Hello,

We sell retro toys online and want a battery-powered silver robot for children of eight and over. It rolls across hard indoor floors, turns itself away when it bumps into something, flashes its lights and puffs smoke from its mouth. The head and arms are posed by hand. We expect to sell 100,000 a year.

Each toy ships singly, and toys that arrive broken are our largest cost. Standing with its arms down, it has to fit our carton insert: 280 mm high, 160 mm wide and 155 mm deep. With its cells in, it may weigh 650 g. It must still work after falling 750 mm from a table. Children will lift it by an arm, by the head or by whatever stands on its back, so each of these must take a pull of 70 N.

On the floor we want 0.1 to 0.2 m/s, and it should be clear of a wall within 3 seconds. The label will say 3 V and 4.2 W with everything running, from cells that any shop sells, and a set should last two hours of play. Changing cells must need a tool, but leave no loose fastener to lose. Parents top up the smoke oil with a dropper, without opening the toy. The hands take our accessories, which weigh up to 10 g and have a peg for a 6 mm hole; a raised arm must not sink under one. EN 71-1 and EN IEC 62115 apply.

Our aim is 8 US dollars ex works, without cells. The maker is a general toy factory with plastics, die-casting, pressing, turning, printing, painting and hand assembly under one roof. Its suppliers nearby make motors, circuit boards, springs, rubber, wire, textiles and fasteners.

Please send us a proposal.

---

**What the toy may spend and must survive**

At 3 V, 4.2 W is 1.4 A. I give 0.4 A to driving, 0.4 A to the smoke heater and 0.6 A to six lamps. Two hours at that rate is 2.8 Ah. I aim at about 560 g with cells, or 5.5 N. For a hard set-down I take ten times that, 55 N. A 750 mm fall brings 5.5 × 0.75 = 4.1 J and much higher peaks, which drop tests have to settle. The other load is the 70 N pull on arm, head or back.

**Steering without electronics**

A toy that turns from walls could have two motors, bump switches and a board. A second 0.4 A motor would bring the power to 5.4 W, and the board works against the 8 dollar aim. So one motor drives a turret that swivels freely under the front of the toy. Both its wheels are fixed to one axle, and a 1:1 mitre pair takes the power from a shaft on the swivel axis.

The axle torque T therefore also tries to twist the turret. With wheels of 10 mm radius standing 12.9 mm from the middle, one wheel has to push with T/2 × (1/10 + 1/12.9) = 0.089 T. On an open floor the grip covers that, and the heading holds. At a wall T rises until that wheel slips. With about 1.1 N on each wheel and a friction of 0.7, this happens at 0.77/0.089 = 8.7 mN m. The turret then swings round until the toy can leave.

The rear wheels run free on a plain axle 55 mm behind. Four skids stand 1.3 mm off the floor and catch the toy when it rocks.

**One shaft for wheels, smoke and lights**

The motor is a bought 260 can, 24 mm across, giving 1 mN m at 6,000 rpm. Three gear stages of 10:40, 10:30 and 12:40 make 40:1, so the upright main shaft turns at 150 rpm. On 20 mm wheels that is 0.157 m/s. Allowing 60% efficiency, the shaft has 24 mN m. The smoke pump takes 2.3 N × 3.5 mm = 8 mN m, which leaves 16 against the 8.7 that slips a wheel.

The gears are module 0.5 in acetal. At 24 mN m the last spur mesh carries 2.4 N on a 3 mm face, about 7 MPa at the root of the 12-tooth pinion. On the floor, wheel slip limits the mitre pair to 8.7 mN m. With a wheel held by hand, the stalled motor can give 80: some 57 MPa at the mitre teeth, where acetal yields near 65. Wider or coarser teeth must be worked out. The main shaft and the drive axle step from 3.5 to 2.5 to 2 mm, so each hub pressed on them stops on a shoulder. The motor lies between two nylon case halves.

A crank on top of the shaft works the pump link, and its rim is a cam that closes a pair of leaf contacts once a turn. The lamps flash without a circuit board.

**Cells on the back**

AA cells hold up to about 3 Ah at low drain, but far less than 2.8 at 1.4 A. Two D cells weigh about 280 g and would take the toy to some 705 g. Two C cells weigh 134 g. They stand side by side in the chest's back, because gearbox and pump fill the legs. The price is balance: only about 2.2 N rests on the driven wheels.

The battery door is screwed into the backpack, so the two come off as one. A hook holds them above and one captive screw below, in a brass insert. A pull high on the backpack falls mostly on the hook. If its 8 × 2 mm arm takes all 70 N, at a lever of 2.2 mm, it sees 29 MPa in bending and 4 in tension. ABS yields near 40, but this leaves out the notch at the arm's sharp inner corner.

**Smoke at the mouth**

A fan would be too slow on the 150 rpm shaft and would need its own motor. A rubber bellows on the crank's 7 mm stroke sends its puffs through a silicone hose to a chamber behind the mouth. There an 8 ohm wire on a glass wick gives 3²/8 = 1.1 W. I expect the wire to reach about 200 °C, so the chamber is glass-filled PPS and its lid silicone. Oil makes the lid slippery, so its 19 mm rim sits under a ring with a 17 mm bore, which should keep it in during a fall. The mouth tube, 5 mm inside, is also the filler: lay the toy on its back and drip oil in.

**Skins for the post**

Pressed tinplate would suit the style, but it dents, and each screw boss and cell rib would be another piece to join. At 100,000 a year, moulds pay. Body, head and arms are ABS half-shells with walls of 1.6 to 2 mm, parted on their seams and drafted so each half leaves its mould in one direction. Slides form only the holes that run across it.

Only the silver shells are painted. Black trim and tinted polystyrene lenses are moulded in colour and mostly cemented into seats, which saves masking a second colour. The wheels are polypropylene. Steel axles and shafts are cold-headed from wire. Contacts are stamped in phosphor bronze. Bellows and tyres are pressed in rubber, antennas in silicone.

**Joints turned by hand**

Each arm hangs on a flanged acetal pin trapped between the body halves. An arm of about 20 g at 50 mm and an accessory of 10 g, with its centre up to 90 mm out, ask for 10 + 9 = 19 mN m. A squeezed O-ring should give 60 or more. A bare friction fit in ABS would loosen as it wears. The neck has a trapped flange too, with an O-ring that rubs on two small pads. A tooth stops the head 40 degrees each way, which spares the wires and hose inside.

**Wires and hose**

Plus runs through a 1.6 A resettable fuse to a 2 A slide switch, the only stop. Chassis, head and chest lamp each have a keyed plug. The chassis wires are tied to a mast, clear of the crank. Two spring contacts in the backpack meet studs on the body, so it comes right off with no wire attached.

**Closing it and opening it again**

The gearbox is built with its turret still open, so an anvil can stand under the main shaft while gear and crank are pressed on. Axle and turret cover follow. Head, arms and chassis are laid in the rear shell and the plugs joined. The chassis lies 10 mm low, because its bumper wraps round the feet. The front shell closes with four screws, then the chassis is pushed home and held by four more. The same screws open the toy for repair.

**Against the brief**

- **Size:** met. It is 250 mm high, 140 wide and 135 deep, against 280, 160 and 155.
- **Mass:** met on the estimate of 560 g against 650; to be weighed.
- **3 V and 4.2 W:** met, as the sum of the rated currents.
- **Speed:** 0.157 m/s at rated motor speed; to be tested on tired cells, and on fresh ones, as the light load on the floor lets it run near 0.2. Above that, the gearing must be lowered.
- **Two hours of play and 3 seconds at a wall:** to be tested.
- **70 N pull:** missed by the backpack when it is lifted straight up, and by the arm when it is pulled sideways at the fist. It then pries over a collar of 7 mm radius and puts 70 × (75 + 7) / 7 = 820 N on a single 2.6 mm screw in ABS. An M3 bolt of class 8.8 and a nut must replace it: 820 N on a 5 mm² core is 164 MPa, and that steel yields at 640. The bolt alone is no cure. Its nut, 5.5 mm across, would bear on the arm's 1.3 mm floor under the pin and shear it at 820 / (π × 5.5 × 1.3) = 37 MPa, where ABS gives way near 23. So the nut's seat, pin, dome, body and the arm's own 1.6 mm wall round the collar must be worked out together for the same pull, and may need a wider collar and thicker walls. The backpack's hook reaches 33 MPa before its notch is counted, so it needs a corner radius and a thicker arm. A lift straight up draws it out of its slot and, unless friction helps, bends the captive screw's 1.8 mm neck at 70 × 4 / 0.57 = 490 MPa. Plain screw steel yields near 340, so the body needs a ledge that takes the lift. Cemented seams, neck and the backpack's screws are still to be tested.
- **Accessory:** the 6 mm hole is there; the holding torque is to be tested.
- **Cells and oil:** met, with a captive screw and filling through the mouth.
- **Fall of 750 mm:** to be tested. A rear axle of 2 mm would do for a hard set-down but may bend in a fall, so it is 3 mm thick, for 1.5³ = 3.4 times the strength. The antennas are the highest points and take a fall on the head. Moulded in ABS with the ear pods they would be the likeliest breakage, and in a child's hands a snapped one leaves a sharp stub. So they are separate pieces of soft silicone, each buttoned into its pod. In the carton, a card pad with a hole for each antenna fills the 30 mm above the toy and rests on the head. Drops of the packed carton must show whether toys arrive whole.
- **Standards:** to be tested. The heater runs whenever the toy does, and leaving out a cut-out is a trade for cost that a child's toy doesn't allow. So a self-resetting thermal cut-out is cemented to the back of the smoke chamber, in the heater's plus wire. It must stop the heater before chamber or head overheats, even with a dry wick, at a rating that the temperature tests must find.
- **Cost:** not costed; parts, moulds and assembly must be priced before release. One motor, no board and trim moulded in colour serve it.

The model below still has the single screw in each shoulder, the sharp-cornered hook and no ledge for the backpack, and the narrow mitre teeth. I won't release it until all of these are worked out for their loads.

design.py (build123d, millimetres) builds the pieces and their assembly, and ends with product, the parts list, where each made piece names the folder of its shop programs. Its other words: bodies: what moves as one, the first standing still; joins: how the copies of a body hold; joints: a tree, each at 0 in the pose drawn; holds_by: the pair that keeps a setting, or hand, or load; flexible: thin and springy; stops: copies that meet at the end of a range; loops: pins that close a linkage; couples: gears, screws, belts and cables; rolls: how it runs on the floor; springs: their two ends; cables: drawn only; order: each copy with the way it comes from, and how far; show: about six seconds of the product at work; along: threaded on before the wire is fixed; bends: pressed aside as the other moves; in_place: wound, tied or threaded where it sits; yearly: how many are made in a year; spec: the ratings, loads, sizes and flows of such a product; aside: pushed off its place meanwhile; drives: what moves each axis; tools: tool points with their payload. Part 1 of 4:

FILE: design.py
"""Smoking bump-and-go toy robot: moulded shells on a self-steering drive turret."""

import math
from functools import cache

from build123d import *


FRONT, REAR = 0, 1  # a pair of sizes gives the front half's, then the rear half's; depths run from the seam
SIDES = (-1, 1)
WALL, THIN_WALL, RIB = 1.8, 1.6, 1.2
DRAFT, CORE_DRAFT, PLAN_DRAFT, BEVEL = 0.7, 0.5, 1.2, 40
PLAY, CEMENT = 0.2, 0.04  # round a located piece, and under a cemented face

# Fasteners and shafts
SCREW_D, PILOT_D, CLEAR_D, HEAD_ROOM_D, BOSS_D = 2.6, 2.1, 2.9, 5.4, 5.2
SMALL_SCREW_D, SMALL_PILOT_D = 2.2, 1.7
SHAFT_D, SEAT_D, SHOULDER_D = 2, 2.5, 3.5  # shafts step down toward their ends: each hub stops on a shoulder, and no knurl passes a bore that is not its own
RUNNING, PRESS = 0.1, 0.04  # every pressed seat has a straight knurl, whose ridges are left off
RUNNING_D, PRESSED_D = SHAFT_D + RUNNING, SHAFT_D - PRESS
RIVET_D, RIVET_HOLE_D, RIVET_HEAD = 2, 2.1, 1.2
PEG_D, PEG_LENGTH = 2, 2.5
CORD = 1.5  # O-rings

# Feet and legs
SOLE_Z, FOOT_TOP, FOOT_DEPTH = 6.5, 29.5, (68.2, 49.8)
FOOT_INNER, FOOT_OUTER, FOOT_CORNER, FOOT_ROUND = -3, 46.3, 20, 14.5
ANKLE_Z, ANKLE_DEPTH, ANKLE_HALF = (26.8, 35.4), (50.3, 40.5), 39.7
LEG_HALF, KNEE_Z, KNEE_DEPTH = 34.6, 64.7, (39.2, 30.7)
LEG_ROWS = [  # height, front depth, rear depth, half width
    (SOLE_Z, 48, 38.2, 36.6), (28, 48, 38.2, 36.6), (45.6, 43.4, 33.9, 36), (47.2, 42.8, 33.4, LEG_HALF), (KNEE_Z - 1.1, *KNEE_DEPTH, LEG_HALF),
    (KNEE_Z - 0.4, 38.5, 30, 33.9), (KNEE_Z + 0.4, 38.5, 30, 33.9), (KNEE_Z + 1.1, *KNEE_DEPTH, LEG_HALF), (77, 42.5, 34, LEG_HALF), (99, 36, 27.5, LEG_HALF)]
LEG_ROOM_ROWS = [(0, 48, 38.2, 36.6), (28, 48, 38.2, 36.6), (47, 42.8, 33.4, LEG_HALF), (KNEE_Z, 38.8, 30.3, LEG_HALF), (77, 42.5, 34, LEG_HALF), (101, 35.4, 26.9, LEG_HALF)]
LEG_CORNER, LEG_GROOVE = 2.5, (1.2, 0.7)
PANEL_Z, PANEL_WAIST_Z, PANEL_TOP, PANEL_TIP, PANEL_RISE = 54, 71, (24.3, 16), (17, 8), 1
SLAT_Z, SLAT_PITCH, SLAT_HEIGHT, SLAT_DEPTH, SLAT_STEP, SLAT_BORDER = 57.6, 3.4, 2.8, (14.6, 5), 1.6, 1
CLASP_Z, CLASP_HEIGHT, CLASP_BAR, CLASP_DEPTH = 86, 10.5, 3, (5, 6)
RIVET_Y, RIVET_Z, RIVET_R = 28.5, (39.5, 47.5, 55.5), 2.2
STUD_Y, STUD_Z, STUD, DART_LENGTH = 20, 88, 3, 11.5
ROLLER_Y, ROLLER_R, ROLLER_WIDTH, ROLLER_SUNK = 18.5, 9, 8.4, 1.8
TONGUES, TONGUE = ((56, 11), (82, 22)), (0.9, 1.5)  # height and length of each; thickness and reach

# Belt, torso and collar
BELT_Z, BELT_DEPTH, BELT_HALF, BELT_CORNER = (96, 106.5), (49.5, 41.8), 40, 26
TORSO_ROWS = [  # height, front depth, rear depth, half width, fullness of the section in front and behind
    (101, 43, 35.4, 34.6, 2.7, 2.8), (111, 44, 35.6, 35.4, 2.9, 3.1), (121, 46, 35.8, 37.8, 3.1, 3.7), (133, 46.8, 36, 41.3, 3.2, 4), (146, 46.8, 36.2, 43.4, 3.2, 4),
    (158, 45.2, 36.2, 43.6, 3.2, 4), (168, 42.7, 35.7, 42.6, 3.1, 3.9), (175, 39.3, 33.8, 38.6, 2.9, 3.5), (179.5, 33.3, 29.8, 32.3, 2.5, 2.8), (182.3, 24.5, 24.5, 24.5, 2.1, 2.1)]
BANDS = [(125.8, 132, 33, 31), (119.3, 123.4, 33, 31), (115.2, 116.8, 50, 50), (112.2, 113.8, 50, 50)]  # from and to height, front depth, rear depth
BAND_RISE = 0.7
VENT_Z, VENT_PITCH, VENT_HEIGHT, VENT_DEPTH = 107.2, 2.7, 2.2, (22, 16)
LOUVRE_Z, LOUVRE_PITCH, LOUVRE_Y, LOUVRE_RISE = 134.4, 8.2, (27.5, 35.5), (2.1, 0.5)
COLLAR_R, COLLAR_TOP, DECK, NECK_BORE_R = 26, 185.6, 2.9, 19.2
COLLAR_LEDGE = (18, 22.5, 182.2)  # behind each neck lug: depth, y and top
NECK_RING_Z, NECK_PAD, NECK_SQUEEZE = COLLAR_TOP - DECK / 2 - 0.1, (2.5, 1.4), 0.3  # the neck's ring is clear of the bore and rubs on two pads: 7 N, 60 to 125 mN m
NECK_LUG, FOOT_LUG = (31, 183.3), (49, 14)  # y and z
NECK_LUG_LENGTH, FOOT_LUG_LENGTH, LUG_D, LUG_WEB = (18, 13), (10.5, 5.5), (5.6, 8.2), 2
FOOT_BOSS, FOOT_BOSS_Y, FOOT_BOSS_TOP = (63.5, 45), 22, 16
CHEST_AT, CHEST_TILT, CHEST_SIZE, CHEST_THICK = (44, 157), 8, (32, 27), 3.4
WINDOW_SIZE, WINDOW_SHIFT, WINDOW_RISE, WINDOW_STEP = (25, 21), 1.2, 2.2, (1.5, 0.9)
REFLECTOR_R, REFLECTOR_X = (4, 9), 33
BUCKLE_X, BUCKLE_Z, BUCKLE_HALF, BUCKLE_RISE = 42.5, (99, 114.5, 121.5), (16, 8.5), (7.7, 12)

# Cell bay: two C cells, IEC R14
FRAME_X, FRAME_HALF, FRAME_Z, BAY_FLOOR = 37.5, 29.5, (119.3, 177.2), 6.8  # the cradles keep the cells 2.2 above the rivets
CELL_D, CELL_LENGTH, CELL_X, CELL_Y, CRADLE_Z = 26.2, 49.6, 23.7, 13.4, 13
CELL_Z = sum(FRAME_Z) / 2
CONTACT_T, CONTACT_R, CONTACT_WIDTH, CONTACT_FOOT, CONTACT_RIVET = 0.4, 0.8, 8, 10, 6
CONTACT_LEAN, CONTACT_LEAD, CONTACT_TIP, CONTACT_BACK = 6.5, 45, 2, 26.95  # with the bay empty, the tips stand a cell's length apart and lead it in
TAIL_WIDTH, TAIL_NECK, TAIL_LENGTH = 2.2, 0.6, 5  # a contact's own solder tail, which goes through a slot and keeps it from turning

DOOR_T, HOOK_X, HOOK_HALF, HOOK_T = 2, (33.1, 34.9), 4, 2
KEEL_HALF, KEEL_Z, KEEL_FLOOR = 10.7, (113.6, 141.5), 4.2
DOOR_SCREW_Z, DOOR_BOSS_D, INSERT_D, INSERT_LENGTH = 117.4, 7, 3.5, 4
DOOR_SCREW_D, DOOR_SCREW_LENGTH, DOOR_SCREW_NECK, RETAINER = 2.5, 10, (1.8, 6), (1.75, 4.4, 0.5)  # captive: its thread draws back into the keel, against the washer on its neck
PACK_CONTACT_Y, PACK_CONTACT_T, PACK_CONTACT_FOOT, PACK_BLADE_WIDTH, PACK_BLADE_ANGLE, STUD_SUNK = 5.8, 0.3, (7, 6), 2.6, 18, 1.3  # each blade presses on its stud with 0.9 N

# Harness
SOCKET, PLUG, PLUG_DEPTH, WAY_PITCH = (8, 5, 12), (6.4, 3.2, 9), 6, 2
SOCKET_AT = ((-4, 137, -1), (-4, 153, 1), (-21.5, 150, -1))  # for chassis, head and chest lamp: y, the height of its back, and the way it opens
HOSE_CLIP, WIRE_CLIP = (8, 14, 135), (-24.8, -4, 88)
MAST_AT, MAST_D, MAST_TOP = (-8, -16.5), 3, 86
TIE_D, TIE_WIDTH, TIE_HEAD, TIE_Z = (5, 7), 2.5, (3.5, 4), 80

# Backpack, depths from the frame
TANK_Y, TANK_Z, TANK_DEPTH, TANK_R = (6.3, 29.3), (121, 175.3), 17.5, 10.6
STRAP_Z, SEAM_Z, CAP_TOP = (133.5, 145.5), (165.2, 167.8), 177
ARCH_HALF = 9
ARCH = [(-8.6, 183.8), (15, 181.2), (21.3, 175.3), (25, 166), (24.4, 161.6), (20.4, 158), (20.4, 141), (17.8, 138.5), (17.8, 121.1), (-8.6, 120.7)]
ARCH_SEAT = [(0, 110), (0, 177.5), (-3.4, 177.6), (-8.6, 181.6), (-8.6, 200), (-30, 200), (-30, 110)]
PORT_Y, PORT_Z, PORT_R = 18, 126.5, 4.2
NOZZLE_AT, NOZZLE_R, NOZZLE_LENGTH, NOZZLE_SPIGOT_R = (9.6, 17.6), (6, 8.4), 6, 4.5
SPINE_STRIP, SPINE_BLOCK = (151, 10, 12, 0.6), (136, 12, 4, 1.3)  # height, width, length and rise
PACK_LAMP_Z, PACK_SCREWS = 134, ((DOOR_T, 170), (KEEL_FLOOR + THIN_WALL, 126))  # the screws stand next to the hook and to the door's screw: depth and height

# Head, from its centre
HEAD_Z, HEAD_R, HEAD_HALF_HEIGHT, HEAD_WALL = 215, 41, 33, 2
HEAD_TURN, HEAD_RANGE = 28, 40
NECK_R, NECK_FLANGE_R, NECK_TOOTH_R, NECK_STOP_R, NECK_TOOTH, NECK_RING_D = 25, 21.3, 23.8, 21.8, 4, 35
EAR_COLLAR_R, EAR_Y, EAR_HOLE_R = 19.3, 38.4, 15.2
POD_R, POD_HEIGHT, POD_PARTING, LENS_R, LENS_RISE, LENS_RINGS = 18.5, 10.4, 2.6, 12.5, 2.6, 6
ANTENNA_Z, BALL_R, ANTENNA_NECK_D, ANTENNA_BUTTON_R = 31.6, 3, 3.2, 2.3
HELMET_HALF, HELMET_STEP, HELMET_BAND_Z, HELMET_BAND_RISE = 16.5, 0.8, (-3.5, 5.7), 0.7
HELMET_TAB_Y, HELMET_TAB_TOP, HELMET_TAB_LENGTH = (18, 22.2), 30, 2.8
NAPE_Z, NAPE_HALF = (-9.3, -27), (12.8, 5.5)
SLOT_Z, SLOT_HALF = (-8, 0.5, 17.5), (4.7, 5.5)  # the stepped vent, in the middle of the helmet's back
CREST_HALF, CREST_SHIFT, CREST_Z, CREST_END = 7, 4, 23, 27
CROWN_AT, CROWN_TILT, CROWN_SIZE = (20.5, 29.1), 20, (15, 8, 2.4)
VISOR_RADII, VISOR_Z, VISOR_HALF, BROW_Z, BROW_RISE = (42.6, 41), (-4.2, 14.6), 33, (15.1, 16.9), 1
EYE_Z, EYES, FACE_WINDOW_HALF = (0, 11), ((4, 25), (27.3, 30.3)), 31
MOUTH_Z, MOUTH_SIZE, GRILLE_Y = -12, (22, 9), (5.8, 8.6)
HEAD_PEGS, HEAD_PEG_PLAY = ((20, 25.3), (27, -20.5)), 0.3  # y and z
EAR_LAMP_AT = (4.5, 28)
LAMP_D, LAMP_LENGTH, LEAD_D, LEAD_PITCH, LEAD_LENGTH = 4, 10, 0.5, 2, 3

# Arms, from the shoulder axis: x forward, y up the arm, z out from the arm's seam
SHOULDER_Z, SHOULDER_BOSS_Y, SHOULDER_BORE_R, ARM_Y = 155, 45, 6.2, 56.5
ARM_POSE, ARM_RANGE = (29, 0), ((-178, 134), (-152, 162))
UPPER_ARM, UPPER_HALF = [(-14.5, -11.5), (-15.7, -43), (-4, -43), (-3, -35.5), (11.3, -33), (14.5, -11.5)], 9
ARM_ROOT = [(-10, 9), (-13, -18), (13, -18), (10, 9)]
FOREARM, FOREARM_HALF = [(-14.5, -38), (-7.2, -62), (18.3, -52.2), (9.6, -28)], 7.8
ELBOW_ROOM = [(-13, -24), (-13, -41), (12, -41), (10, -24)]
ELBOW_AT, ELBOW_R, ELBOW_CAP_R, ELBOW_SLOT = (-9, -37.4), 9, 8.4, 42
WRIST_AT, WRIST_ANGLE, CUFF_HALF = (6.3, -56.8), 21, (15.5, 2.4, 10)
FIST = [(-13.2, -1), (-17.8, -13), (-16.4, -25), (-12.8, -35), (15.2, -35), (18.6, -25), (19.6, -11), (14.2, -1)]  # from the wrist
KNUCKLE_LINE = [(-25, 0), (-25, -23), (-10.6, -23), (-10.6, -14.6), (11, -14.6), (11, -22.4), (25, -22.4), (25, 0)]
FIST_HALF, FINGER_PITCH, FINGER_X, FINGER_Y = 12.5, 7.5, 1.1, (-13, -38)
GRIP_HOLE_Y, GRIP_HOLE_R = -19, 3
ARM_RIVET_AT, ARM_RIVET_R, DIMPLE_R, DIMPLE_DEPTH = (4.4, -52.6), 1.4, 2.1, 0.4
ARM_PEGS = ((3, -22), (12, -72))
RIM_R, RIM_Z, RIM_ROUND, RIM_TEETH = 25.3, -11.3, 9, 32
DOME_R, DOME_TOP, DOME_CAP_R = 19.8, 11.3, 7.7
HOOD = [(-13.2, -6), (-12.4, -13), (-8, -22.3), (8, -22.3), (12.4, -13), (13.2, -6)]
PIN_Y, PIN_R, PIN_FLAT = (38.6, 41.1, 42.4, 44.4, 47.7), (8, 6, 5.05, 3.5), 2.6  # flange, journal, ring seat, spigot
SHOULDER_RING_D = 10  # squeezed 23%, it holds 60 mN m or more against 19 of arm and pistol

# Base and rear wheels
BASE_Z, BUMPER_Z, BUMPER_DIP = 4.7, (9.7, 15.3), ((-26.2, -19.8), (41.4, 36))
SKID_D, SKID_Z = (5.6, 8.4), 1.3  # rings round the base screws, which catch the toy when it rocks
REAR_AXLE_X, REAR_WHEEL_R, REAR_WHEEL_Y, REAR_WHEEL_WIDTH, REAR_AXLE_HALF, REAR_AXLE_D = -27.5, 8.5, 38, 6, 43.8, 3  # each wheel runs free; the walls of the feet shut the axle in
SWITCH_Z, SWITCH_PLATE, SWITCH_FACE, SWITCH_SEAT, SWITCH_HOLES, SWITCH_TRAVEL = 38.5, (18, 34, 45.5), 38.5, 31.3, 15, 3
SLIDER, SLIDER_TIP, LEVER = (4.4, 4), 42.5, (2.4, 5.2)

# Turret and gearbox
# The turret swivels freely, and both its wheels are fast on one axle: their grip holds its heading up to a pull of 0.6 to 1 N (rolling asks 0.2 at most),
# and the body trails in behind. At a wall one wheel slips, and the shaft's torque swings the turret round until the toy can leave.
TURRET_X, TURRET_R, TURRET_TAPER, TURRET_Z, TURRET_HUB_D, TURRET_HUB_TOP = 27.5, 23, 5.7, (4.4, 8, 23), 7, 28.7
WELL_R, WELL_HEIGHT = 25.5, 2.5  # the base's ring round the turret
WELL_ROOM, TURRET_ROOM = 0.5, 1  # the body stands clear of that ring and of the turret's roof
THRUST_D = 9  # carries 2.2 N and drags with 2 mN m; the turret rocks 1 degree on it, so each wheel keeps a third of the load or more
WHEEL_R, WHEEL_HUB_R, WHEEL_WIDTH, WHEEL_Y, TURRET_SCREW_X, AXLE_RIB_Y = 10, 8, 5, 12.9, 14, (8.7, 10.1)
TYRE_STRETCH, TYRE_RIDGE = 0.3, 0.5
MODULE, PRESSURE_ANGLE, BACKLASH = 0.5, 20, 0.1
MOTOR_TEETH, CROWN_TEETH, MIDDLE_TEETH, MAIN_TEETH, MITRE_TEETH = 10, (40, 10), (30, 12), 40, 20
MITRE_BACK, MITRE_HUB, MITRE_FACE = 7.1, 8.5, 0.68
MITRE_TOE = MODULE * (MITRE_TEETH / 2 + 1.25 * math.sqrt(0.5)) * MITRE_FACE
MOTOR_D, MOTOR_LENGTH, MOTOR_X, MOTOR_Z, MOTOR_SHAFT = 23.8, 27, 6.5, 41, 10
MOTOR_BOSS_D, MOTOR_TAG_X, MOTOR_TAG_Y, MOTOR_RPM = (6.2, 10), -25, 3.5, 6000
CROWN_XY, CROWN_Z, MIDDLE_Z, MAIN_Z = (22, -16.5), (32, 36.5), (28.7, 32.4, 34.9), (29, 32, 36)
PINION_X = (9.6, 14.6)
CASE = [(-22.5, -30.5), (28, -30.5), (40.1, -17), (40.1, 10), (28, 23), (-6, 23), (-6, -2.5), (-22.5, -2.5)]
CASE_Z, JOURNAL_Z, EAR_T = (25, 47.2), 24.2, 1.8
POSTS = [(-14, 1.7), (10, 27.2), (36.6, -28)]
CRANK_Z, THROW, CAM_R, CAM_LIFT, CRANK_PIN_D = (48.2, 52), 3.5, 5.3, 0.45, 3
LINK_Z, LINK_WIDTH, PUMP_Y, PUMP_Z = (52.3, 54.3), 8, 10, 69
PUSHER_T, PUSHER_WIDTH = 2, 12
GUIDE_X, BRACKET_X, BRACKET_SCREW = (-4, 13), 7.5, (13, 8)
BRACKET_HALF, BRACKET_T = 9, 2
BELLOWS_R, BELLOWS_FOLDS, BELLOWS_PITCH, BELLOWS_WALL = (8.4, 13), 4, 5, 0.9  # 50 Shore, 0.4 N a mm; free at mid-stroke, it moves 1.9 cm3 a turn
BELLOWS_CUFF, BELLOWS_END, BUTTON_R = 3.5, 2, 2.65
BELLOWS_BUTTON = [(0, 0), (0, 2.2), (1.3, 2.5), (1.3, 3.6), (0.7, 4.2)]  # lies behind the link's fork
LEAF_T, LEAF_R, LEAF_FOOT, LEAF_LENGTH, LEAF_HEIGHT = 0.3, 1, (6, 8), 26.5, 4.6
LEAF_ROOT, LEAF_NOTCH, LEAF_NOTCH_R = 3, 2.2, 0.8  # a round-cornered notch parts blade and foot: the width that is left to bend, and the notch's reach into each
LEAF_AT, LEAF_GAP, LEAF_ANGLE, LEAF_PROP = (8.8, -4.75), 1.2, 24, 15.5  # the moving leaf presses on the cam all round; its tip wipes the propped one with 0.35 N

# Smoke chamber, from the head's centre
CHAMBER_X, CHAMBER_R, CHAMBER_Z, CHAMBER_WALL, CHAMBER_EAR_Y = 13, 9.5, (-23, -7), 1.3, 13.5
INLET_X, SPIGOT_D, SPIGOT_BORE, SPIGOT_LENGTH = -4.5, 4, 2, 6
SPOUT_D, SPOUT_BORE, MOUTH_TUBE_D, MOUTH_TUBE_BORE = 5.6, 4, 7, 5  # the mouth is also the filler: a dropper goes in, and air passes beside it
HOSE_D, WADDING_HEIGHT, LID_SKIRT, LID_SQUEEZE = 5, 5, (1.4, 2.6), 0.2
HEATER_X, HEATER_PIN_Y, HEATER_PIN_D, EYE_LAMP_AT = 1.5, 4, 1.5, (6, 4)
KEEPER_RADII, KEEPER_T, KEEPER_LEAD = (8.5, 11), 1.6, 0.7  # the ring that shuts the lid in
CUTOUT_SIZE, CUTOUT_TAG, CUTOUT_Z, CUTOUT_SEAT = (6, 10, 3), (2, 3), -15, 9.8  # the thermal cut-out, on a flat at the chamber's back

RATIO = CROWN_TEETH[0] / MOTOR_TEETH * MIDDLE_TEETH[0] / CROWN_TEETH[1] * MAIN_TEETH / MIDDLE_TEETH[1]


def tan(degrees):
    return math.tan(math.radians(degrees))


def polar(radius, degrees, centre=(0, 0)):
    return centre[0] + radius * math.cos(math.radians(degrees)), centre[1] + radius * math.sin(math.radians(degrees))


def between(x0, x1, y0, y1):
    """The corners of a rectangle."""
    (x0, x1), (y0, y1) = sorted((x0, x1)), sorted((y0, y1))
    return [(x0, y0), (x1, y0), (x1, y1), (x0, y1)]


def around(x, y, width, height):
    return between(x - width / 2, x + width / 2, y - height / 2, y + height / 2)


def shrunk(outline, inset):
    """A polygon with each side moved inward, running anticlockwise."""
    points = [Vector(*p) for p in outline]
    if sum(a.cross(b).Z for a, b in zip(points, points[1:] + points[:1])) < 0:
        points.reverse()
    moved = []
    for before, point, after in zip(points[-1:] + points, points, points[1:] + points[:1]):
        a, b = (Vector(0, 0, 1).cross(way.normalized()) for way in (point - before, after - point))
        moved.append(point + (a + b) * (inset / (1 + a.dot(b))))
    return [(p.X, p.Y) for p in moved]


def level(z, way=1):
    """A plane at height z that looks up or down; looking down, its y is reversed."""
    return Plane((0, 0, z), x_dir=(1, 0, 0), z_dir=(0, 0, way))


def ruled(sections):
    """A solid with straight sides from one outline to the next, whose flat sides are true planes."""
    faces = Solid.make_loft(sections, ruled=True).faces()
    flat = [f.geom_type == GeomType.BSPLINE and f.is_planar for f in faces]
    return Solid(Shell([Face(Wire.make_polygon([e @ 0 for e in f.outer_wire().order_edges()])) if plane else f for f, plane in zip(faces, flat)]))


def pad(outline, height, on=Plane.XY, corner=0, edge=0, inset=0, draft=DRAFT):
    """A drafted block on a polygon, with round corners and a round top edge. With inset: the room inside it."""
    plan = Face(Wire.make_polygon(shrunk(outline, inset)))
    if corner > inset:
        plan = plan.fillet_2d(corner - inset, plan.vertices())
    block = Solid.extrude(plan, Z * (height - inset))
    if draft:
        block = block.draft(block.faces().sort_by(Axis.Z)[1:-1], Plane.XY, draft)
    if edge > inset:
        block = block.fillet(edge - inset, block.faces().sort_by(Axis.Z)[-1].edges())
    return on.location * block


def post(start, way, length, d, draft=0):
    """A round pin or hole that narrows by its draft along its way."""
    on = Plane(start, z_dir=way)
    return Solid.make_cone(d / 2, d / 2 - length * tan(draft), length, on) if draft else Solid.make_cylinder(d / 2, length, on)


def turned(profile, on=Plane.XY, arc=360):
    """A polygon of (radius, height) revolved about the plane's normal."""
    face = Face(Wire.make_polygon([(r, 0, z) for r, z in profile]))
    return on.location * Solid.revolve(face if arc == 360 else face.rotate(Axis.Z, -arc / 2), arc, Axis.Z)


def prism(outline, on, start, end):
    """A polygon drawn straight through, from start to end along the plane's normal."""
    return pad(outline, end - start, on.offset(start), draft=0)


def slab(depth, across, heights, corner, top, bottom=0, inset=0):
    """A block that is drawn along x, with round corners in plan and round upper and lower edges."""
    with BuildPart() as block:
        add(pad(between(*across, *heights), depth, Plane.YZ, inset=inset))
        fillet(block.faces().sort_by(Axis.X)[-1].edges().filter_by(Axis.Z, tolerance=3), max(corner - inset, 0.5))
        for radius, end in ((top, -1), (bottom, 0)):
            if radius > inset:
                rim = block.faces().sort_by(Axis.Z)[end].edges()
                fillet([e for e in rim if e.center().X > 0.01], radius - inset)
    return block.part.solid()


def both_sides(*solids):
    return [*solids, *(s.mirror(Plane.XZ) for s in solids)]


def fused(*solids):
    with BuildPart() as whole:
        add(list(solids))
    return whole.part


def trimmed(solid, inside=None, outside=()):
    """What lies inside one solid and outside others."""
    with BuildPart() as rest:
        add(solid)
        if inside is not None:
            add(inside, mode=Mode.INTERSECT)
        if outside:
            add(list(outside), mode=Mode.SUBTRACT)
    return rest.part


def read_off(rows, z, column):
    """A size between two rows of a table."""
    a, b = next((a, b) for a, b in zip(rows, rows[1:]) if z <= b[0])
    return a[column] + (b[column] - a[column]) * (z - a[0]) / (b[0] - a[0])


def peg(start, way):
    """A locating pin with a lead-in."""
    return turned([(0, -0.5), (PEG_D / 2, -0.5), (PEG_D / 2, PEG_LENGTH - 0.4), (PEG_D / 2 - 0.4, PEG_LENGTH), (0, PEG_LENGTH)], Plane(start, z_dir=way))


X, Y, Z = Vector(1, 0, 0), Vector(0, 1, 0), Vector(0, 0, 1)


# Body. Each half is drawn along +x from the seam; the rear half is then turned round.

CHEST = Plane((CHEST_AT[0], 0, CHEST_AT[1]), x_dir=Y, z_dir=(1, 0, tan(CHEST_TILT)))
LEG_SIDE = Plane((0, -LEG_HALF, 0), x_dir=(1, tan(PLAN_DRAFT), 0), z_dir=(tan(PLAN_DRAFT), -1, 0))
BUCKLE = [(s * y, z) for s in SIDES for y, z in [(BUCKLE_HALF[0], BUCKLE_Z[0]), (BUCKLE_HALF[0], BUCKLE_Z[1]), (BUCKLE_HALF[1], BUCKLE_Z[1]), (BUCKLE_HALF[1], BUCKLE_Z[2])][::-s]]


def legs(half, rows, inset=0):
    sections = []
    for row in rows:
        depth, width = row[1 + half] - inset, row[3] - inset
        end = width - depth * tan(PLAN_DRAFT)
        plan = Face(Wire.make_polygon([(0, -width), (depth, -end), (depth, end), (0, width)]))
        plan = plan.fillet_2d(max(LEG_CORNER - inset, 0.5), plan.vertices().group_by(Axis.X)[-1])
        sections.append(plan.outer_wire().translate(Z * row[0]))
    return ruled(sections)


def torso_section(z, depth, width, fullness):
    """Half a rounded square, whose sides lean in from the seam."""
    points, lean = [], tan(2)
    for k in range(17):
        c, s = polar(1, 180 * k / 16 - 90)
        r = (abs(c) ** fullness + abs(s) ** fullness) ** (-1 / fullness)
        points.append(Vector(depth * r * abs(c) * (0 < k < 16), (width - lean * depth * r * c) * r * s, z))
    ways = [Vector(way, lean, 0) * (depth * math.pi / 16) for way in (1, -1)]
    return Wire([Edge.make_spline(points, ways, parameters=list(range(17)), scale=False), Edge.make_line(points[-1], points[0])])


@cache
def torso(half, inset=0):
    """The barrel of the chest, lofted through evenly spaced sections."""
    steps = [0]
    for a, b in zip(TORSO_ROWS, TORSO_ROWS[1:]):
        steps.append(steps[-1] + math.hypot(b[0] - a[0], b[3] - a[3]))
    sizes = Edge.make_spline([Vector(r[1 + half], r[3], r[0]) for r in TORSO_ROWS], parameters=steps).geom_adaptor()
    sections = []
    for k in range(15):
        at = steps[-1] * k / 14
        (depth, width, z), (run_x, run_y, rise) = sizes.Value(at).Coord(), sizes.DN(at, 1).Coord()
        fullness = read_off(TORSO_ROWS, min(z, TORSO_ROWS[-1][0]), 4 + half)
        sections.append(torso_section(z, depth - inset * math.hypot(1, run_x / rise), width - inset * math.hypot(1, run_y / rise), fullness))
    return Solid.make_loft(sections)


def body_form(half, inset=0):
    """Feet, ankles, legs, belt, torso and collar. With inset: the room inside, open at the soles."""
    foot = slab(FOOT_DEPTH[half], (FOOT_INNER, FOOT_OUTER), (-10, FOOT_TOP), FOOT_CORNER, FOOT_ROUND, inset=inset)
    ankle = slab(ANKLE_DEPTH[half], (-ANKLE_HALF, ANKLE_HALF), ANKLE_Z, 5, 3.5, 3.5, inset)
    belt = slab(BELT_DEPTH[half], (-BELT_HALF, BELT_HALF), BELT_Z, BELT_CORNER, 3.8, 2.4, inset)
    top, edge = COLLAR_TOP - DECK * inset / WALL, COLLAR_R - inset
    collar = turned([(0, 177.6), (edge, 177.6), (edge, top - 0.9), (edge - 0.6, top - 0.4), (NECK_BORE_R - 1, top), (0, top)], arc=180)
    with BuildPart() as form:
        add([*both_sides(foot), ankle, legs(half, LEG_ROOM_ROWS if inset else LEG_ROWS, inset), belt, torso(half, inset), collar])
        if not inset:
            split(bisect_by=Plane.XY.offset(SOLE_Z))
    return form.part


def leg_trim(half):
    """The side panel with its slats and clasp, and the rivets down the shin."""
    face = LEG_SIDE.offset(-0.8)
    panel = pad([(-3, PANEL_Z - 0.3), (PANEL_TIP[half], PANEL_Z), (PANEL_TOP[half] + 0.6, PANEL_WAIST_Z), (PANEL_TOP[half] + 0.6, BELT_Z[0] + 2), (-3, BELT_Z[0] + 2)], PANEL_RISE + 0.8, face, draft=25)
    low, high = SLAT_Z - SLAT_BORDER, SLAT_Z + 3 * SLAT_PITCH + SLAT_HEIGHT + SLAT_BORDER
    field = [(-3, low - 0.15), (SLAT_DEPTH[half] - 0.4, low), (SLAT_DEPTH[half] + 3 * SLAT_STEP + 1.4, high), (-3, high + 0.15)]
    face = LEG_SIDE.offset(PANEL_RISE - 0.1)
    trim = [panel, pad(field, 0.45, face, draft=BEVEL)]
    for k in range(4):
        z, depth = SLAT_Z + k * SLAT_PITCH, SLAT_DEPTH[half] + k * SLAT_STEP
        trim.append(pad([(-3, z), (depth - 1, z + 0.15), (depth, z + SLAT_HEIGHT - 0.15), (-3, z + SLAT_HEIGHT)], 1, face.offset(0.2), draft=BEVEL))
    end, outer, inner = CLASP_DEPTH[half], CLASP_HEIGHT / 2, CLASP_HEIGHT / 2 - CLASP_BAR
    if half == REAR:
        bars = [[(x, CLASP_Z + s * z) for s in SIDES for x, z in [(end - CLASP_BAR, inner), (-3, inner), (-3, outer), (end, outer)][::-s]]]
    else:
        bars = [between(-3, end, CLASP_Z + s * inner, CLASP_Z + s * outer) for s in SIDES]
    trim += [pad(bar, 1.6, face, corner=1.2, edge=0.7, draft=12) for bar in bars]
    trim += [Solid.make_sphere(RIVET_R, Plane((read_off(LEG_ROWS, z, 1 + half) - 0.2, -RIVET_Y, z), z_dir=Y, x_dir=-X)) for z in RIVET_Z]
    return trim


def waist_trim(half):
    """Raised bands round the waist, and the vent slats above the belt."""
    zones = [pad(between(-50, 50, z0, z1), depths[half], Plane.YZ, draft=0.3 if depths[half] > 40 else DRAFT) for z0, z1, *depths in BANDS]
    bands = trimmed(torso(half, -BAND_RISE), Compound(zones))
    slats = []
    for k in range(3):
        z = VENT_Z + k * VENT_PITCH
        width = read_off(TORSO_ROWS, z, 3) + 1.5
        section = [(30, z), (width - 0.7, z), (width, z + 0.7), (width, z + VENT_HEIGHT - 0.7), (width - 0.7, z + VENT_HEIGHT), (30, z + VENT_HEIGHT)]
        slats.append(pad(section, VENT_DEPTH[half] - k * 0.6, Plane.YZ, draft=0.5))
    return [*bands.solids(), *both_sides(*slats)]


def lug(half, at, length, root):
    """A screw lug on the seam: a barrel, and a web from it to the shell."""
    (y, z), d = at, LUG_D[half]
    web = between(y - d / 2 + 0.5, y + d / 2 - 0.5, z - root[1], z) if root[1] else between(y - root[0], y, z - d / 2 + 0.5, z + d / 2 - 0.5)
    with BuildPart() as barrel:
        add(post((0, y, z), X, length[half], d, DRAFT))
        fillet(barrel.edges().sort_by(Axis.X)[-1], 2 if half == FRONT else 0.5)
        add(pad(web, min(length[half] - 2, 12), Plane.YZ))
    return barrel.part.solid()


def seam_holes():
    """Half of the neck's bore and of the shoulder bores."""
    return [post((0, 0, COLLAR_TOP - 6), Z, 30, 2 * NECK_BORE_R), *both_sides(post((0, PIN_Y[0] - 2, SHOULDER_Z), Y, 30, 2 * SHOULDER_BORE_R))]


def foot_pilots(half):
    return both_sides(post((FOOT_BOSS[half], FOOT_BOSS_Y, SOLE_Z), Z, 8, PILOT_D, CORE_DRAFT))


def pocket(outline, floor, grow=0):
    """A seat for a piece of trim, which opens toward +x. With grow: the wall behind it."""
    return pad(shrunk(outline, -grow), 35, Plane.YZ.offset(floor - grow), draft=-DRAFT)


def bay(grow=0):
    reach = (FRAME_X - BAY_FLOOR) * tan(DRAFT)
    return pocket(shrunk(between(-FRAME_HALF, FRAME_HALF, *FRAME_Z), THIN_WALL + reach), BAY_FLOOR, grow)


def seats(half, grow=0):
    """The recesses of a body half: for the knee rollers, and for chest frame and buckle or for the cells."""
    rollers = both_sides(pocket(around(ROLLER_Y, KNEE_Z, ROLLER_WIDTH + PLAY, 2 * ROLLER_R + PLAY), KNEE_DEPTH[half] - ROLLER_SUNK, grow))
    if half == REAR:
        return [*rollers, bay(grow)]
    outline = around(0, CHEST_AT[1], CHEST_SIZE[0] + 2 * PLAY, CHEST_SIZE[1] + 2 * PLAY)
    chest = split(pocket(outline, REFLECTOR_X, grow), CHEST.offset(-grow), mode=Mode.PRIVATE)
    cone = [(0, -grow), (REFLECTOR_R[0] + grow, -grow), (REFLECTOR_R[1] + grow, CHEST_AT[0] - REFLECTOR_X + 2), (0, CHEST_AT[0] - REFLECTOR_X + 2)]
    reflector = turned(cone, Plane((REFLECTOR_X, 0, CHEST_AT[1]), z_dir=X))
    return [*rollers, *chest.solids(), reflector, pocket(shrunk(BUCKLE, -PLAY / 2), BUCKLE_X, grow)]


def switch_room():
    return pad(around(0, SWITCH_Z, SWITCH_HOLES - 4.2, 6.6), SWITCH_FACE - THIN_WALL - 30, Plane.YZ.offset(30))


def stud_room():
    """Leaves an even wall behind the studs that feed the backpack."""
    reach = PACK_CONTACT_Y + 2.4
    return pad(between(-reach, reach, DOOR_SCREW_Z - 2.2, FRAME_Z[0] + 1), FRAME_X - STUD_SUNK - THIN_WALL - 30, Plane.YZ.offset(30))


def body_shell(half, outer, inner):
    """What both halves have. outer is added to the skin, and inner stands in the room."""
    with BuildPart() as room:
        add(body_form(half, WALL))
        if half == REAR:
            add([switch_room(), stud_room()])
        boss = pad(between(FOOT_BOSS_Y - BOSS_D / 2, FOOT_BOSS_Y + BOSS_D / 2, 0, FOOT_BOSS_TOP), 8, Plane.YZ.offset(FOOT_BOSS[half] - BOSS_D / 2), draft=-DRAFT)
        add([*both_sides(boss), *seats(half, THIN_WALL), *inner], mode=Mode.SUBTRACT)
    with BuildPart() as shell:
        add(body_form(half))
        groove = pad(between(-LEG_GROOVE[0] / 2, LEG_GROOVE[0] / 2, ANKLE_Z[1] + 0.2, BELT_Z[0] - 0.2), 30, Plane.YZ.offset(25), draft=0)
        add(trimmed(groove, outside=[legs(half, LEG_ROOM_ROWS, LEG_GROOVE[1])]), mode=Mode.SUBTRACT)
        shoulder = post((0, PIN_Y[0], SHOULDER_Z), Y, SHOULDER_BOSS_Y - PIN_Y[0], 2 * PIN_R[0] + 1)
        add([*both_sides(*leg_trim(half), shoulder, lug(half, NECK_LUG, NECK_LUG_LENGTH, (0, 6.5)), lug(half, FOOT_LUG, FOOT_LUG_LENGTH, (4, 0))), *outer])
        add(waist_trim(half))
        split(bisect_by=Plane.YZ)
        add(room.part, mode=Mode.SUBTRACT)
        add([*seats(half), *seam_holes(), *foot_pilots(half)], mode=Mode.SUBTRACT)
        add(pad(around(0, NECK_RING_Z, *NECK_PAD), 1, Plane.YZ.offset(NECK_RING_D / 2 + CORD - NECK_SQUEEZE), corner=0.3, draft=-DRAFT))
    return shell.part


def tongues(grow=0):
    """The lips that locate one half in the other."""
    inner = LEG_HALF - WALL
    return [between(s * (inner - 2 * grow), s * (inner + TONGUE[0] + grow), z - length / 2 - grow, z + length / 2 + grow) for s in SIDES for z, length in TONGUES]


def louvre(z):
    """A blade on the flank of the chest, which stands out at its lower edge."""
    (y0, y1), top = LOUVRE_Y, z + LOUVRE_PITCH + 0.6
    sections = []
    for height, rise in zip((z - 0.3, top + 0.3), LOUVRE_RISE):
        depth, width, fullness = (read_off(TORSO_ROWS, height, column) for column in (1, 3, 4))
        ys = (y0 - 1, (y0 + y1) / 2, y1 + 1)
        arc = [Vector((depth + rise) * (1 - (y / (width + rise - 1.3)) ** fullness) ** (1 / fullness), y, height) for y in ys]
        sections.append(Wire([Edge.make_three_point_arc(*arc), *Wire.make_polygon([arc[2], (20, ys[2], height), (20, ys[0], height), arc[0]], close=False).edges()]))
    return trimmed(ruled(sections), pad([(y0 - 0.4, z), (y1 + 0.4, z), (y1 - 0.4, top), (y0 + 0.8, top)], 20, Plane.YZ.offset(29))).solid()


def turret_room():
    """Cuts back the ridge between the feet, so that the turret swivels and rocks freely."""
    wide, narrow, top = WELL_R + WELL_ROOM, TURRET_R - TURRET_TAPER + TURRET_ROOM, TURRET_Z[2]
    return turned([(0, BASE_Z), (wide, BASE_Z), (wide, SOLE_Z + WELL_HEIGHT + WELL_ROOM), (narrow, top), (0, top)], Plane((TURRET_X, 0, 0), x_dir=-X))


@cache
def make_body_front():
    louvres = [louvre(LOUVRE_Z + k * LOUVRE_PITCH) for k in range(3)]
    lip = split(pad(around(0, CHEST_AT[1] - 1.4, CHEST_SIZE[0] + 3.4, CHEST_SIZE[1] + 5.6), 20, Plane.YZ.offset(30), corner=2), CHEST.offset(0.6), Keep.BOTTOM, mode=Mode.PRIVATE)
    y = polar(NECK_TOOTH / 2, HEAD_RANGE + 90, polar(NECK_TOOTH_R, HEAD_RANGE))[1]
    neck_stop = pad(between(y + 0.05, COLLAR_R, COLLAR_TOP - DECK - 3, COLLAR_TOP), 16, Plane.YZ.offset(math.sqrt(NECK_STOP_R**2 - y**2)), draft=-CORE_DRAFT)
    socket = post((REFLECTOR_X, 0, CHEST_AT[1]), -X, 4, LAMP_D + 2.6, DRAFT)
    with BuildPart() as front:
        add(body_shell(FRONT, [*both_sides(*louvres), *lip.solids()], [*both_sides(neck_stop), socket]))
        add([prism(outline, Plane.YZ, -TONGUE[1], 0) for outline in tongues()])
        pilots = [post((0, *at), X, length[FRONT] - 2, PILOT_D, CORE_DRAFT) for at, length in ((NECK_LUG, NECK_LUG_LENGTH), (FOOT_LUG, FOOT_LUG_LENGTH))]
        add([*both_sides(*pilots), post((REFLECTOR_X - 4, 0, CHEST_AT[1]), X, 5, LAMP_D + 0.14, CORE_DRAFT), turret_room()], mode=Mode.SUBTRACT)
    return front.part


def hook_slot():
    """Takes the battery door's hook."""
    return prism(between(HOOK_X[0] - PLAY, HOOK_X[1] + 0.1, -HOOK_HALF - PLAY, HOOK_HALF + PLAY), Plane.XY, FRAME_Z[1] - THIN_WALL - 1, FRAME_Z[1] + 20)


CONTACT_RIVETS = [(s * CELL_Y, CELL_Z + end * (CONTACT_BACK - CONTACT_RIVET)) for end in (1, -1) for s in SIDES]
BAY_BACK = BAY_FLOOR - THIN_WALL


def tail_slot(foot, thickness):
    """Through the wall under a contact, whose foot lies on z = 0 and ends at x = -foot."""
    start = foot + TAIL_NECK
    return prism(between(PLAY / 2 - start, -start - CONTACT_R - thickness - PLAY, -TAIL_WIDTH / 2 - PLAY / 2, TAIL_WIDTH / 2 + PLAY / 2), Plane.XY, -THIN_WALL - 0.5, 0.5)


def bay_end(y, end):
    return Plane((BAY_FLOOR, y, CELL_Z + end * CONTACT_BACK), x_dir=Z * end, z_dir=X).location


def harness_holders():
    """Behind the cell bay: two ribs beside each socket, and a fork that grips the air hose."""
    back = Plane((BAY_BACK, 0, 0), x_dir=-Y, z_dir=-X)
    ribs = [pad(around(y + s * (SOCKET[0] + RIB + PLAY) / 2, z + way * SOCKET[2] / 2, RIB, 8), 3, back) for y, z, way in SOCKET_AT for s in SIDES]
    x, y, z = HOSE_CLIP
    with BuildPart() as fork:
        add(pad(around(y, z, HOSE_D + 3.6, RIB + 0.4), BAY_BACK + x + 4, back, draft=CORE_DRAFT))
        with BuildSketch(Plane.XY.offset(z)), Locations((-x - 3, -y)):
            SlotCenterToCenter(6, HOSE_D - 0.3)
        extrude(amount=2, both=True, mode=Mode.SUBTRACT)
    return [*ribs, fork.part]


def wire_clip():
    """A slit rib that keeps the switch's two wires on the wall."""
    x, y, z = WIRE_CLIP
    rib = pad(around(-y, z, 4.4, RIB), 10, Plane.YZ.offset(-x - 2), draft=-CORE_DRAFT)
    return trimmed(rib, outside=[prism(around(-y, z, 1, 3), Plane.YZ, -x - 3, -x + 1.2)])


@cache
def make_body_rear():
    start = 12
    frame = pad(shrunk(between(-FRAME_HALF, FRAME_HALF, *FRAME_Z), -(FRAME_X - start) * tan(DRAFT)), FRAME_X - start, Plane.YZ.offset(start))
    plate = pad(between(-SWITCH_PLATE[0] / 2, SWITCH_PLATE[0] / 2, *SWITCH_PLATE[1:]), SWITCH_FACE - 32, Plane.YZ.offset(32), draft=2)
    thigh = Plane((read_off(LEG_ROWS, STUD_Z, 2) - 0.8, 0, STUD_Z), x_dir=Y, z_dir=(STUD_Z - 77, 0, read_off(LEG_ROWS, 77, 2) - read_off(LEG_ROWS, STUD_Z, 2)))
    seat_panel = pad([(-5, -10), (5, -10), (14, 9), (-14, 9)], 1.6, thigh, draft=BEVEL)
    stud = pad(around(STUD_Y, 0, STUD + 1, STUD + 1), 2.2, thigh, draft=20)
    dart = pad([(STUD_Y - 2.5, -1.2), (STUD_Y - 1.3, -DART_LENGTH), (STUD_Y + 1.3, -DART_LENGTH), (STUD_Y + 2.5, -1.2)], 1.4, thigh, draft=35)
    ledge = pad(between(NECK_BORE_R + 1, COLLAR_LEDGE[1], COLLAR_LEDGE[2] - 3, COLLAR_LEDGE[2]), COLLAR_LEDGE[0], Plane.YZ)
    sill = pad(between(-KEEL_HALF, KEEL_HALF, KEEL_Z[0], FRAME_Z[0] + 1), 4, Plane.YZ.offset(FRAME_X - 4), corner=1)
    door_boss = post((FRAME_X - 2, 0, DOOR_SCREW_Z), -X, INSERT_LENGTH + 1.2, DOOR_BOSS_D, DRAFT)
    switch_boss = post((SWITCH_FACE - 2, SWITCH_HOLES / 2, SWITCH_Z), -X, SWITCH_FACE - 2 - SWITCH_SEAT, 4.6, DRAFT)
    cells = both_sides(post((CELL_X, CELL_Y, FRAME_Z[0]), Z, 60, CELL_D + 0.1))
    with BuildPart() as rear:
        add(body_shell(REAR, [frame, sill, plate, seat_panel, *both_sides(stud, dart, ledge), door_boss], [*both_sides(switch_boss), door_boss, wire_clip()]))
        add(harness_holders())
        add([trimmed(pad(around(0, CELL_Z + s * CRADLE_Z, 2 * FRAME_HALF - 3, RIB + 0.2), CELL_X - BAY_FLOOR - 5, Plane.YZ.offset(BAY_FLOOR)), outside=cells) for s in SIDES])  # cradles
        holes = [prism(outline, Plane.YZ, 0, TONGUE[1] + PLAY) for outline in tongues(0.1)]
        for at, length in ((NECK_LUG, NECK_LUG_LENGTH), (FOOT_LUG, FOOT_LUG_LENGTH)):
            holes += both_sides(post((0, *at), X, LUG_WEB, CLEAR_D), post((LUG_WEB, *at), X, length[REAR], HEAD_ROOM_D, -0.5))
        holes += [post((BAY_FLOOR + 1, y, z), -X, 4, RIVET_HOLE_D) for y, z in CONTACT_RIVETS] + [bay_end(s * CELL_Y, 1) * tail_slot(CONTACT_FOOT, CONTACT_T) for s in SIDES]
        holes += both_sides(post((SWITCH_SEAT, SWITCH_HOLES / 2, SWITCH_Z), X, 5.6, SMALL_PILOT_D, CORE_DRAFT))
        stud_seat = pocket(between(PACK_CONTACT_Y - 2, PACK_CONTACT_Y + 2, DOOR_SCREW_Z - 2, FRAME_Z[0] + 3), FRAME_X - STUD_SUNK)
        holes += both_sides(stud_seat, post((FRAME_X, PACK_CONTACT_Y, DOOR_SCREW_Z), -X, 4, RIVET_HOLE_D))
        holes += [post((FRAME_X, 0, DOOR_SCREW_Z), -X, INSERT_LENGTH + 1.6, INSERT_D), hook_slot()]
        holes.append(prism(around(0, SWITCH_Z, SLIDER[0] + SWITCH_TRAVEL + 4 * PLAY, SLIDER[1] + 2 * PLAY), Plane.YZ, SWITCH_FACE - 3, SWITCH_FACE + 1))
        add(holes, mode=Mode.SUBTRACT)
    return rear.part

def roller_form(inset=0):
    with BuildPart() as form:
        add(post((0, -ROLLER_WIDTH, 0), Y, 2 * ROLLER_WIDTH, 2 * (ROLLER_R - inset - 0.4)))
        if not inset:
            add(post((0, -1.5, 0), Y, 3, 2 * ROLLER_R))
        add(pad(around(0, 0, ROLLER_WIDTH - 2 * inset, 3 * ROLLER_R), 2 * ROLLER_R, Plane.YZ, draft=1), mode=Mode.INTERSECT)
    return form.part


def make_knee_roller():
    with BuildPart() as roller:
        add(roller_form())
        add(roller_form(THIN_WALL), mode=Mode.SUBTRACT)
    return roller.part


def buckle_form(inset=0):
    (z0, z1, z2), (wide, narrow) = BUCKLE_Z, BUCKLE_HALF
    wings = pad(between(-wide, wide, z0, z1), BUCKLE_RISE[0], edge=2, corner=2.5, inset=inset, draft=1)
    steps = [(0, narrow, z0 + 0.5, z2), (3.5, narrow - 0.1, z0 + 0.6, z2 - 0.1), (BUCKLE_RISE[1] - inset, narrow - 1.5, z0 + 3, z1 - 1 + inset / 2)]
    nose = ruled([Wire.make_polygon([(*p, h) for p in shrunk(between(-w, w, a, b), inset)]) for h, w, a, b in steps])
    return fused(wings, nose)


def make_buckle():
    with BuildPart() as buckle:
        add(buckle_form())
        add(buckle_form(THIN_WALL), mode=Mode.SUBTRACT)
    return buckle.part


def make_chest_frame():
    with BuildPart() as frame:
        add(pad(around(0, 0, *CHEST_SIZE), CHEST_THICK, corner=2.5, edge=1.2, draft=3))
        with BuildSketch(Plane.XY.offset(CHEST_THICK)), Locations((0, WINDOW_SHIFT)):
            RectangleRounded(WINDOW_SIZE[0] + PLAY, WINDOW_SIZE[1] + PLAY, 2.1)
        extrude(amount=-1, mode=Mode.SUBTRACT)
        with BuildSketch(), Locations((0, WINDOW_SHIFT - 0.6)):
            RectangleRounded(WINDOW_SIZE[0] - 2, WINDOW_SIZE[1] - 3.2, 1.5)
        extrude(amount=CHEST_THICK, taper=-DRAFT, mode=Mode.SUBTRACT)
    return frame.part


def window_pane(inset=0):
    return pad(shrunk(around(0, 0, *WINDOW_SIZE), WINDOW_STEP[0]), WINDOW_RISE + 1, corner=2, edge=0.6, inset=inset, draft=2)


def make_chest_window():
    """A raised pane on a stepped border."""
    with BuildPart() as window:
        add([pad(around(0, 0, *WINDOW_SIZE), WINDOW_STEP[1] + 1, corner=2, edge=0.3, draft=2), window_pane()])
        add(window_pane(THIN_WALL), mode=Mode.SUBTRACT)
    return window.part


def make_slider():
    """The orange tab, along z: it sits loosely on the lever of the switch, and its flange is trapped behind the shell."""
    flange = SWITCH_FACE - THIN_WALL - PLAY - 1.1 - SWITCH_SEAT
    with BuildPart() as slider:
        add(pad(around(0, 0, *SLIDER), SLIDER_TIP - SWITCH_SEAT - flange, level(flange), corner=0.6, edge=0.3))
        add(pad(around(0, 0, SLIDER[0] + SWITCH_TRAVEL - 0.4, SLIDER[1] + 2), 1.1, level(flange), draft=0))
        add(pad(around(0, 0, SLIDER[0] + 0.2, SLIDER[0] + 0.2), 2.4, level(flange, -1), corner=0.6))
        add(prism(around(0, 0, LEVER[0] + 0.15, LEVER[0] + 0.15), Plane.XY, 0, LEVER[1]), mode=Mode.SUBTRACT)
    return slider.part


# Backpack, drawn along +x from the frame of the cell bay


def arch(inset=0):
    wedge = pad(between(-ARCH_HALF + inset, ARCH_HALF - inset, 110, 195), 45, Plane.YZ.offset(ARCH[0][0] - 1))
    with BuildPart() as spine:
        with BuildSketch(Plane.XZ) as side:
            Polygon(*shrunk([(x - 3 * (x < 0), z) for x, z in ARCH], inset), align=None)
            fillet(side.vertices().filter_by(lambda v: v.X > 18 and 170 < v.Y < 178), 14 - inset)
        extrude(amount=ARCH_HALF + 1, both=True)
        add(wedge, mode=Mode.INTERSECT)
    return spine.part.solid()


def pack_form(inset=0):
    tank = slab(TANK_DEPTH, TANK_Y, TANK_Z, TANK_R, 8, inset=inset)
    web = pad(between(-TANK_Y[0] - TANK_R, TANK_Y[0] + TANK_R, TANK_Z[0], TANK_Z[1] - 0.4), TANK_DEPTH / 2, Plane.YZ, inset=inset)
    return fused(*both_sides(tank), web, arch(inset))


def nozzle_holes():
    return both_sides(post((*NOZZLE_AT, TANK_Z[0] - 10), Z, 13, 2 * NOZZLE_SPIGOT_R + 0.1))


def door_outline():
    (y0, y1), (z0, z1) = (ARCH_HALF - 0.1, TANK_Y[1]), (TANK_Z[0], TANK_Z[1] - 0.4)
    side = [(y1, z0), (y1, z1 - 7), (y1 - 7, z1), (y0, z1), (y0, FRAME_Z[1] + 4.6)]
    return shrunk([(-y, z) for y, z in side[::-1]] + side, THIN_WALL + 0.1)


def keel_form(inset=0):
    """The door's hollow foot, which holds its screw and both contacts."""
    return pad(between(-KEEL_HALF, KEEL_HALF, *KEEL_Z), KEEL_FLOOR + THIN_WALL, Plane.YZ, corner=3, edge=1.5, inset=inset)


def keel_notch():
    return pad(between(-KEEL_HALF - PLAY, KEEL_HALF + PLAY, TANK_Z[0] - 1, TANK_Z[0] + 3), KEEL_FLOOR + THIN_WALL + PLAY, Plane.YZ)


@cache
def make_backpack():
    y0, y1 = TANK_Y
    with BuildPart() as pack:
        add(pack_form())
        strap = slab(TANK_DEPTH + 0.9, (y0, y1 + 0.7), STRAP_Z, TANK_R + 0.3, 0)
        seam = slab(TANK_DEPTH + 0.8, (y0, y1 + 0.6), SEAM_Z, TANK_R + 0.3, 0.6, 0.6)
        cap = slab(TANK_DEPTH - 3.6, (y0 + 4.6, y1 - 4.6), (TANK_Z[1] - 3, CAP_TOP), 6.2, 0.6)
        port = turned([(0, -3), (PORT_R + 0.3, -3), (PORT_R, 1.5), (PORT_R - 1.3, 1.5), (PORT_R - 1.6, 0.6), (0, 0.6)], Plane((TANK_DEPTH, PORT_Y, PORT_Z), z_dir=X))
        seat = turned([(0, 0), (NOZZLE_R[0], 0), (NOZZLE_R[0], 1), (0, 1)], Plane((*NOZZLE_AT, TANK_Z[0])))
        add(both_sides(strap, seam, cap, port, seat))
        (x0, z0), (x1, z1) = ARCH[:2]
        roof = Plane((x0, 0, z0 - 0.3), x_dir=(x1 - x0, 0, z1 - z0), z_dir=(z0 - z1, 0, x1 - x0))
        add(pad(between(-1, x1 - x0 - 1, 2 - ARCH_HALF, ARCH_HALF - 2), 1.3, roof, draft=20))
        add([pad(around(0, z, 11, 1.6), 3.5, Plane.YZ.offset(x - 2.7), draft=3) for x, z in ((25, 164), (24.8, 167), (23.8, 170))])  # thumb grip
        add(pad(around(0, ARCH[6][1] + 2, 12, 4), 3, Plane.YZ.offset(ARCH[6][0] - 2.2), draft=3))
        for (z, width, length, rise), face in ((SPINE_STRIP, ARCH[6][0]), (SPINE_BLOCK, ARCH[7][0])):
            add(pad(around(0, z, width, length), rise + 0.5, Plane.YZ.offset(face - 0.5), draft=3))
        bosses = [post((x, 0, z), X, 25, BOSS_D - 0.2, -DRAFT) for x, z in PACK_SCREWS]
        pilots = [post((x, 0, z), X, depth, PILOT_D, CORE_DRAFT) for (x, z), depth in zip(PACK_SCREWS, (18, 10))]
        add([trimmed(pack_form(THIN_WALL), outside=bosses), *pilots], mode=Mode.SUBTRACT)
        add(prism(ARCH_SEAT, Plane.XZ, -40, 40), mode=Mode.SUBTRACT)
        add([*nozzle_holes(), keel_notch()], mode=Mode.SUBTRACT)
    return pack.part


def hook_window():
    return pad(between(-HOOK_HALF - 0.3, HOOK_HALF + 0.3, FRAME_Z[1] - 2, FRAME_Z[1] + 0.36), 5, Plane.YZ.offset(HOOK_X[1] - FRAME_X), draft=-CORE_DRAFT)


def pack_blade():
    """The straight length of a backpack contact's blade, and how far its crest lies from its foot."""
    (c, s), curl = polar(1, PACK_BLADE_ANGLE), 2 * CONTACT_R + PACK_CONTACT_T
    length = (KEEL_FLOOR + STUD_SUNK - RIVET_HEAD - PACK_CONTACT_T - curl * (1 - c)) / s
    return length, TAIL_NECK + curl * s + length * c


PACK_CONTACTS = [Plane((KEEL_FLOOR, s * PACK_CONTACT_Y, DOOR_SCREW_Z + pack_blade()[1]), x_dir=-Z, z_dir=-X).location for s in SIDES]
PACK_RIVET = Pos(-PACK_CONTACT_FOOT[0] / 2, 0, 0)


def make_battery_door():
    """Screwed into the backpack, it closes the cell bay: a hook above, a captive screw below. Two forks hold a lamp over each nozzle."""
    top = FRAME_Z[1] + 0.35
    x0, x1 = (x - FRAME_X for x in HOOK_X)
    with BuildPart() as door:
        add([prism(door_outline(), Plane.YZ, 0, DOOR_T), keel_form()])
        add(trimmed(keel_form(THIN_WALL), outside=[post((0, 0, DOOR_SCREW_Z), X, KEEL_FLOOR + 1, DOOR_BOSS_D - 0.1, -DRAFT)]), mode=Mode.SUBTRACT)
        hook = prism([(0.5, top), (0.5, top + HOOK_T), (x0 + 0.8, top + HOOK_T - 0.1), (x0, top + HOOK_T - 0.9), (x0, top - 1.6), (x0 + 0.4, top - 2), (x1 - 0.4, top - 2), (x1, top - 1.6), (x1, top)], Plane.XZ, -10, 10)
        add(trimmed(hook, pad(around(0, -top, 2 * HOOK_HALF, 10), 6, Plane((0.5, 0, 0), x_dir=Y, z_dir=-X))))
        add([prism(around(s * CELL_Y, CELL_Z, RIB, 36), Plane.YZ, CELL_X + CELL_D / 2 + 0.1 - FRAME_X, 0) for s in SIDES])
        x, y = NOZZLE_AT
        add(both_sides(pad(around(y, PACK_LAMP_Z - 2, LAMP_D + 3.4, RIB + 0.2), x + 2.2 - DOOR_T, Plane.YZ.offset(DOOR_T), draft=CORE_DRAFT)))
        with BuildSketch(Plane.XY.offset(PACK_LAMP_Z - 2)), Locations(*((x + 2.5, s * y) for s in SIDES)):
            SlotCenterToCenter(5, LAMP_D + 0.1)
        extrude(amount=2, both=True, mode=Mode.SUBTRACT)
        holes = [post((0, 0, DOOR_SCREW_Z), X, KEEL_FLOOR, RETAINER[1] + 2 * PLAY - 0.1, CORE_DRAFT), post((0, 0, DOOR_SCREW_Z), X, 8, DOOR_SCREW_D + PLAY)]
        holes += [post((-1, 0, z), X, 8, CLEAR_D) for _, z in PACK_SCREWS]
        for place in PACK_CONTACTS:
            holes += [place * tail_slot(PACK_CONTACT_FOOT[0], PACK_CONTACT_T), place * PACK_RIVET * post((0, 0, 0), -Z, THIN_WALL, RIVET_HOLE_D)]
        add([hook_window(), *holes], mode=Mode.SUBTRACT)
    return door.part


def make_nozzle():
    """A bell that hangs from z = 0."""
    (neck, mouth), spigot = NOZZLE_R, NOZZLE_SPIGOT_R
    with BuildPart() as nozzle:
        with BuildSketch(Plane.XZ):
            with BuildLine():
                Polyline((neck, 0), (spigot, 0), (spigot, 1.5), (spigot - 0.3, 1.8), (spigot - 1.2, 1.8), (spigot - 1.1, -1.4), (neck - 0.7, -1.4), (mouth - 1.3, -NOZZLE_LENGTH), (mouth, -NOZZLE_LENGTH))
                RadiusArc((mouth, -NOZZLE_LENGTH), (neck, 0), -16)
            make_face()
        revolve(axis=Axis.Z)
    return nozzle.part


def make_rocket_lens():
    """Glows inside the bell."""
    r = NOZZLE_R[0] - 0.85
    with BuildPart() as lens:
        with BuildSketch(Plane.XZ):
            with BuildLine():
                Polyline((0, -2.6), (0, 0), (r, 0), (r - 0.1, -1.2))
                TangentArc((0, -2.6), (r - 0.1, -1.2), tangent=(1, 0))
            make_face()
        revolve(axis=Axis.Z)
    return lens.part


# Head. Each half is drawn along +x from the seam, about the head's centre.

CROWN = Plane((CROWN_AT[0], 0, CROWN_AT[1]), x_dir=(1, 0, -tan(CROWN_TILT)), z_dir=(tan(CROWN_TILT), 0, 1))
NECK_Z = COLLAR_TOP - HEAD_Z
FLANGE_Z = (NECK_Z - DECK - 2.8, NECK_Z - DECK - 0.3)


def globe(grow=0, radii=(HEAD_R, HEAD_HALF_HEIGHT)):
    """Half of the helmet's flattened ball."""
    with BuildPart() as ball:
        with BuildSketch(Plane.YZ):
            Ellipse(radii[0] + grow, radii[1] + grow)
            split(bisect_by=Plane.YZ, keep=Keep.BOTTOM)
        revolve(axis=Axis.Z, revolution_arc=180)
    return ball.part.solid()
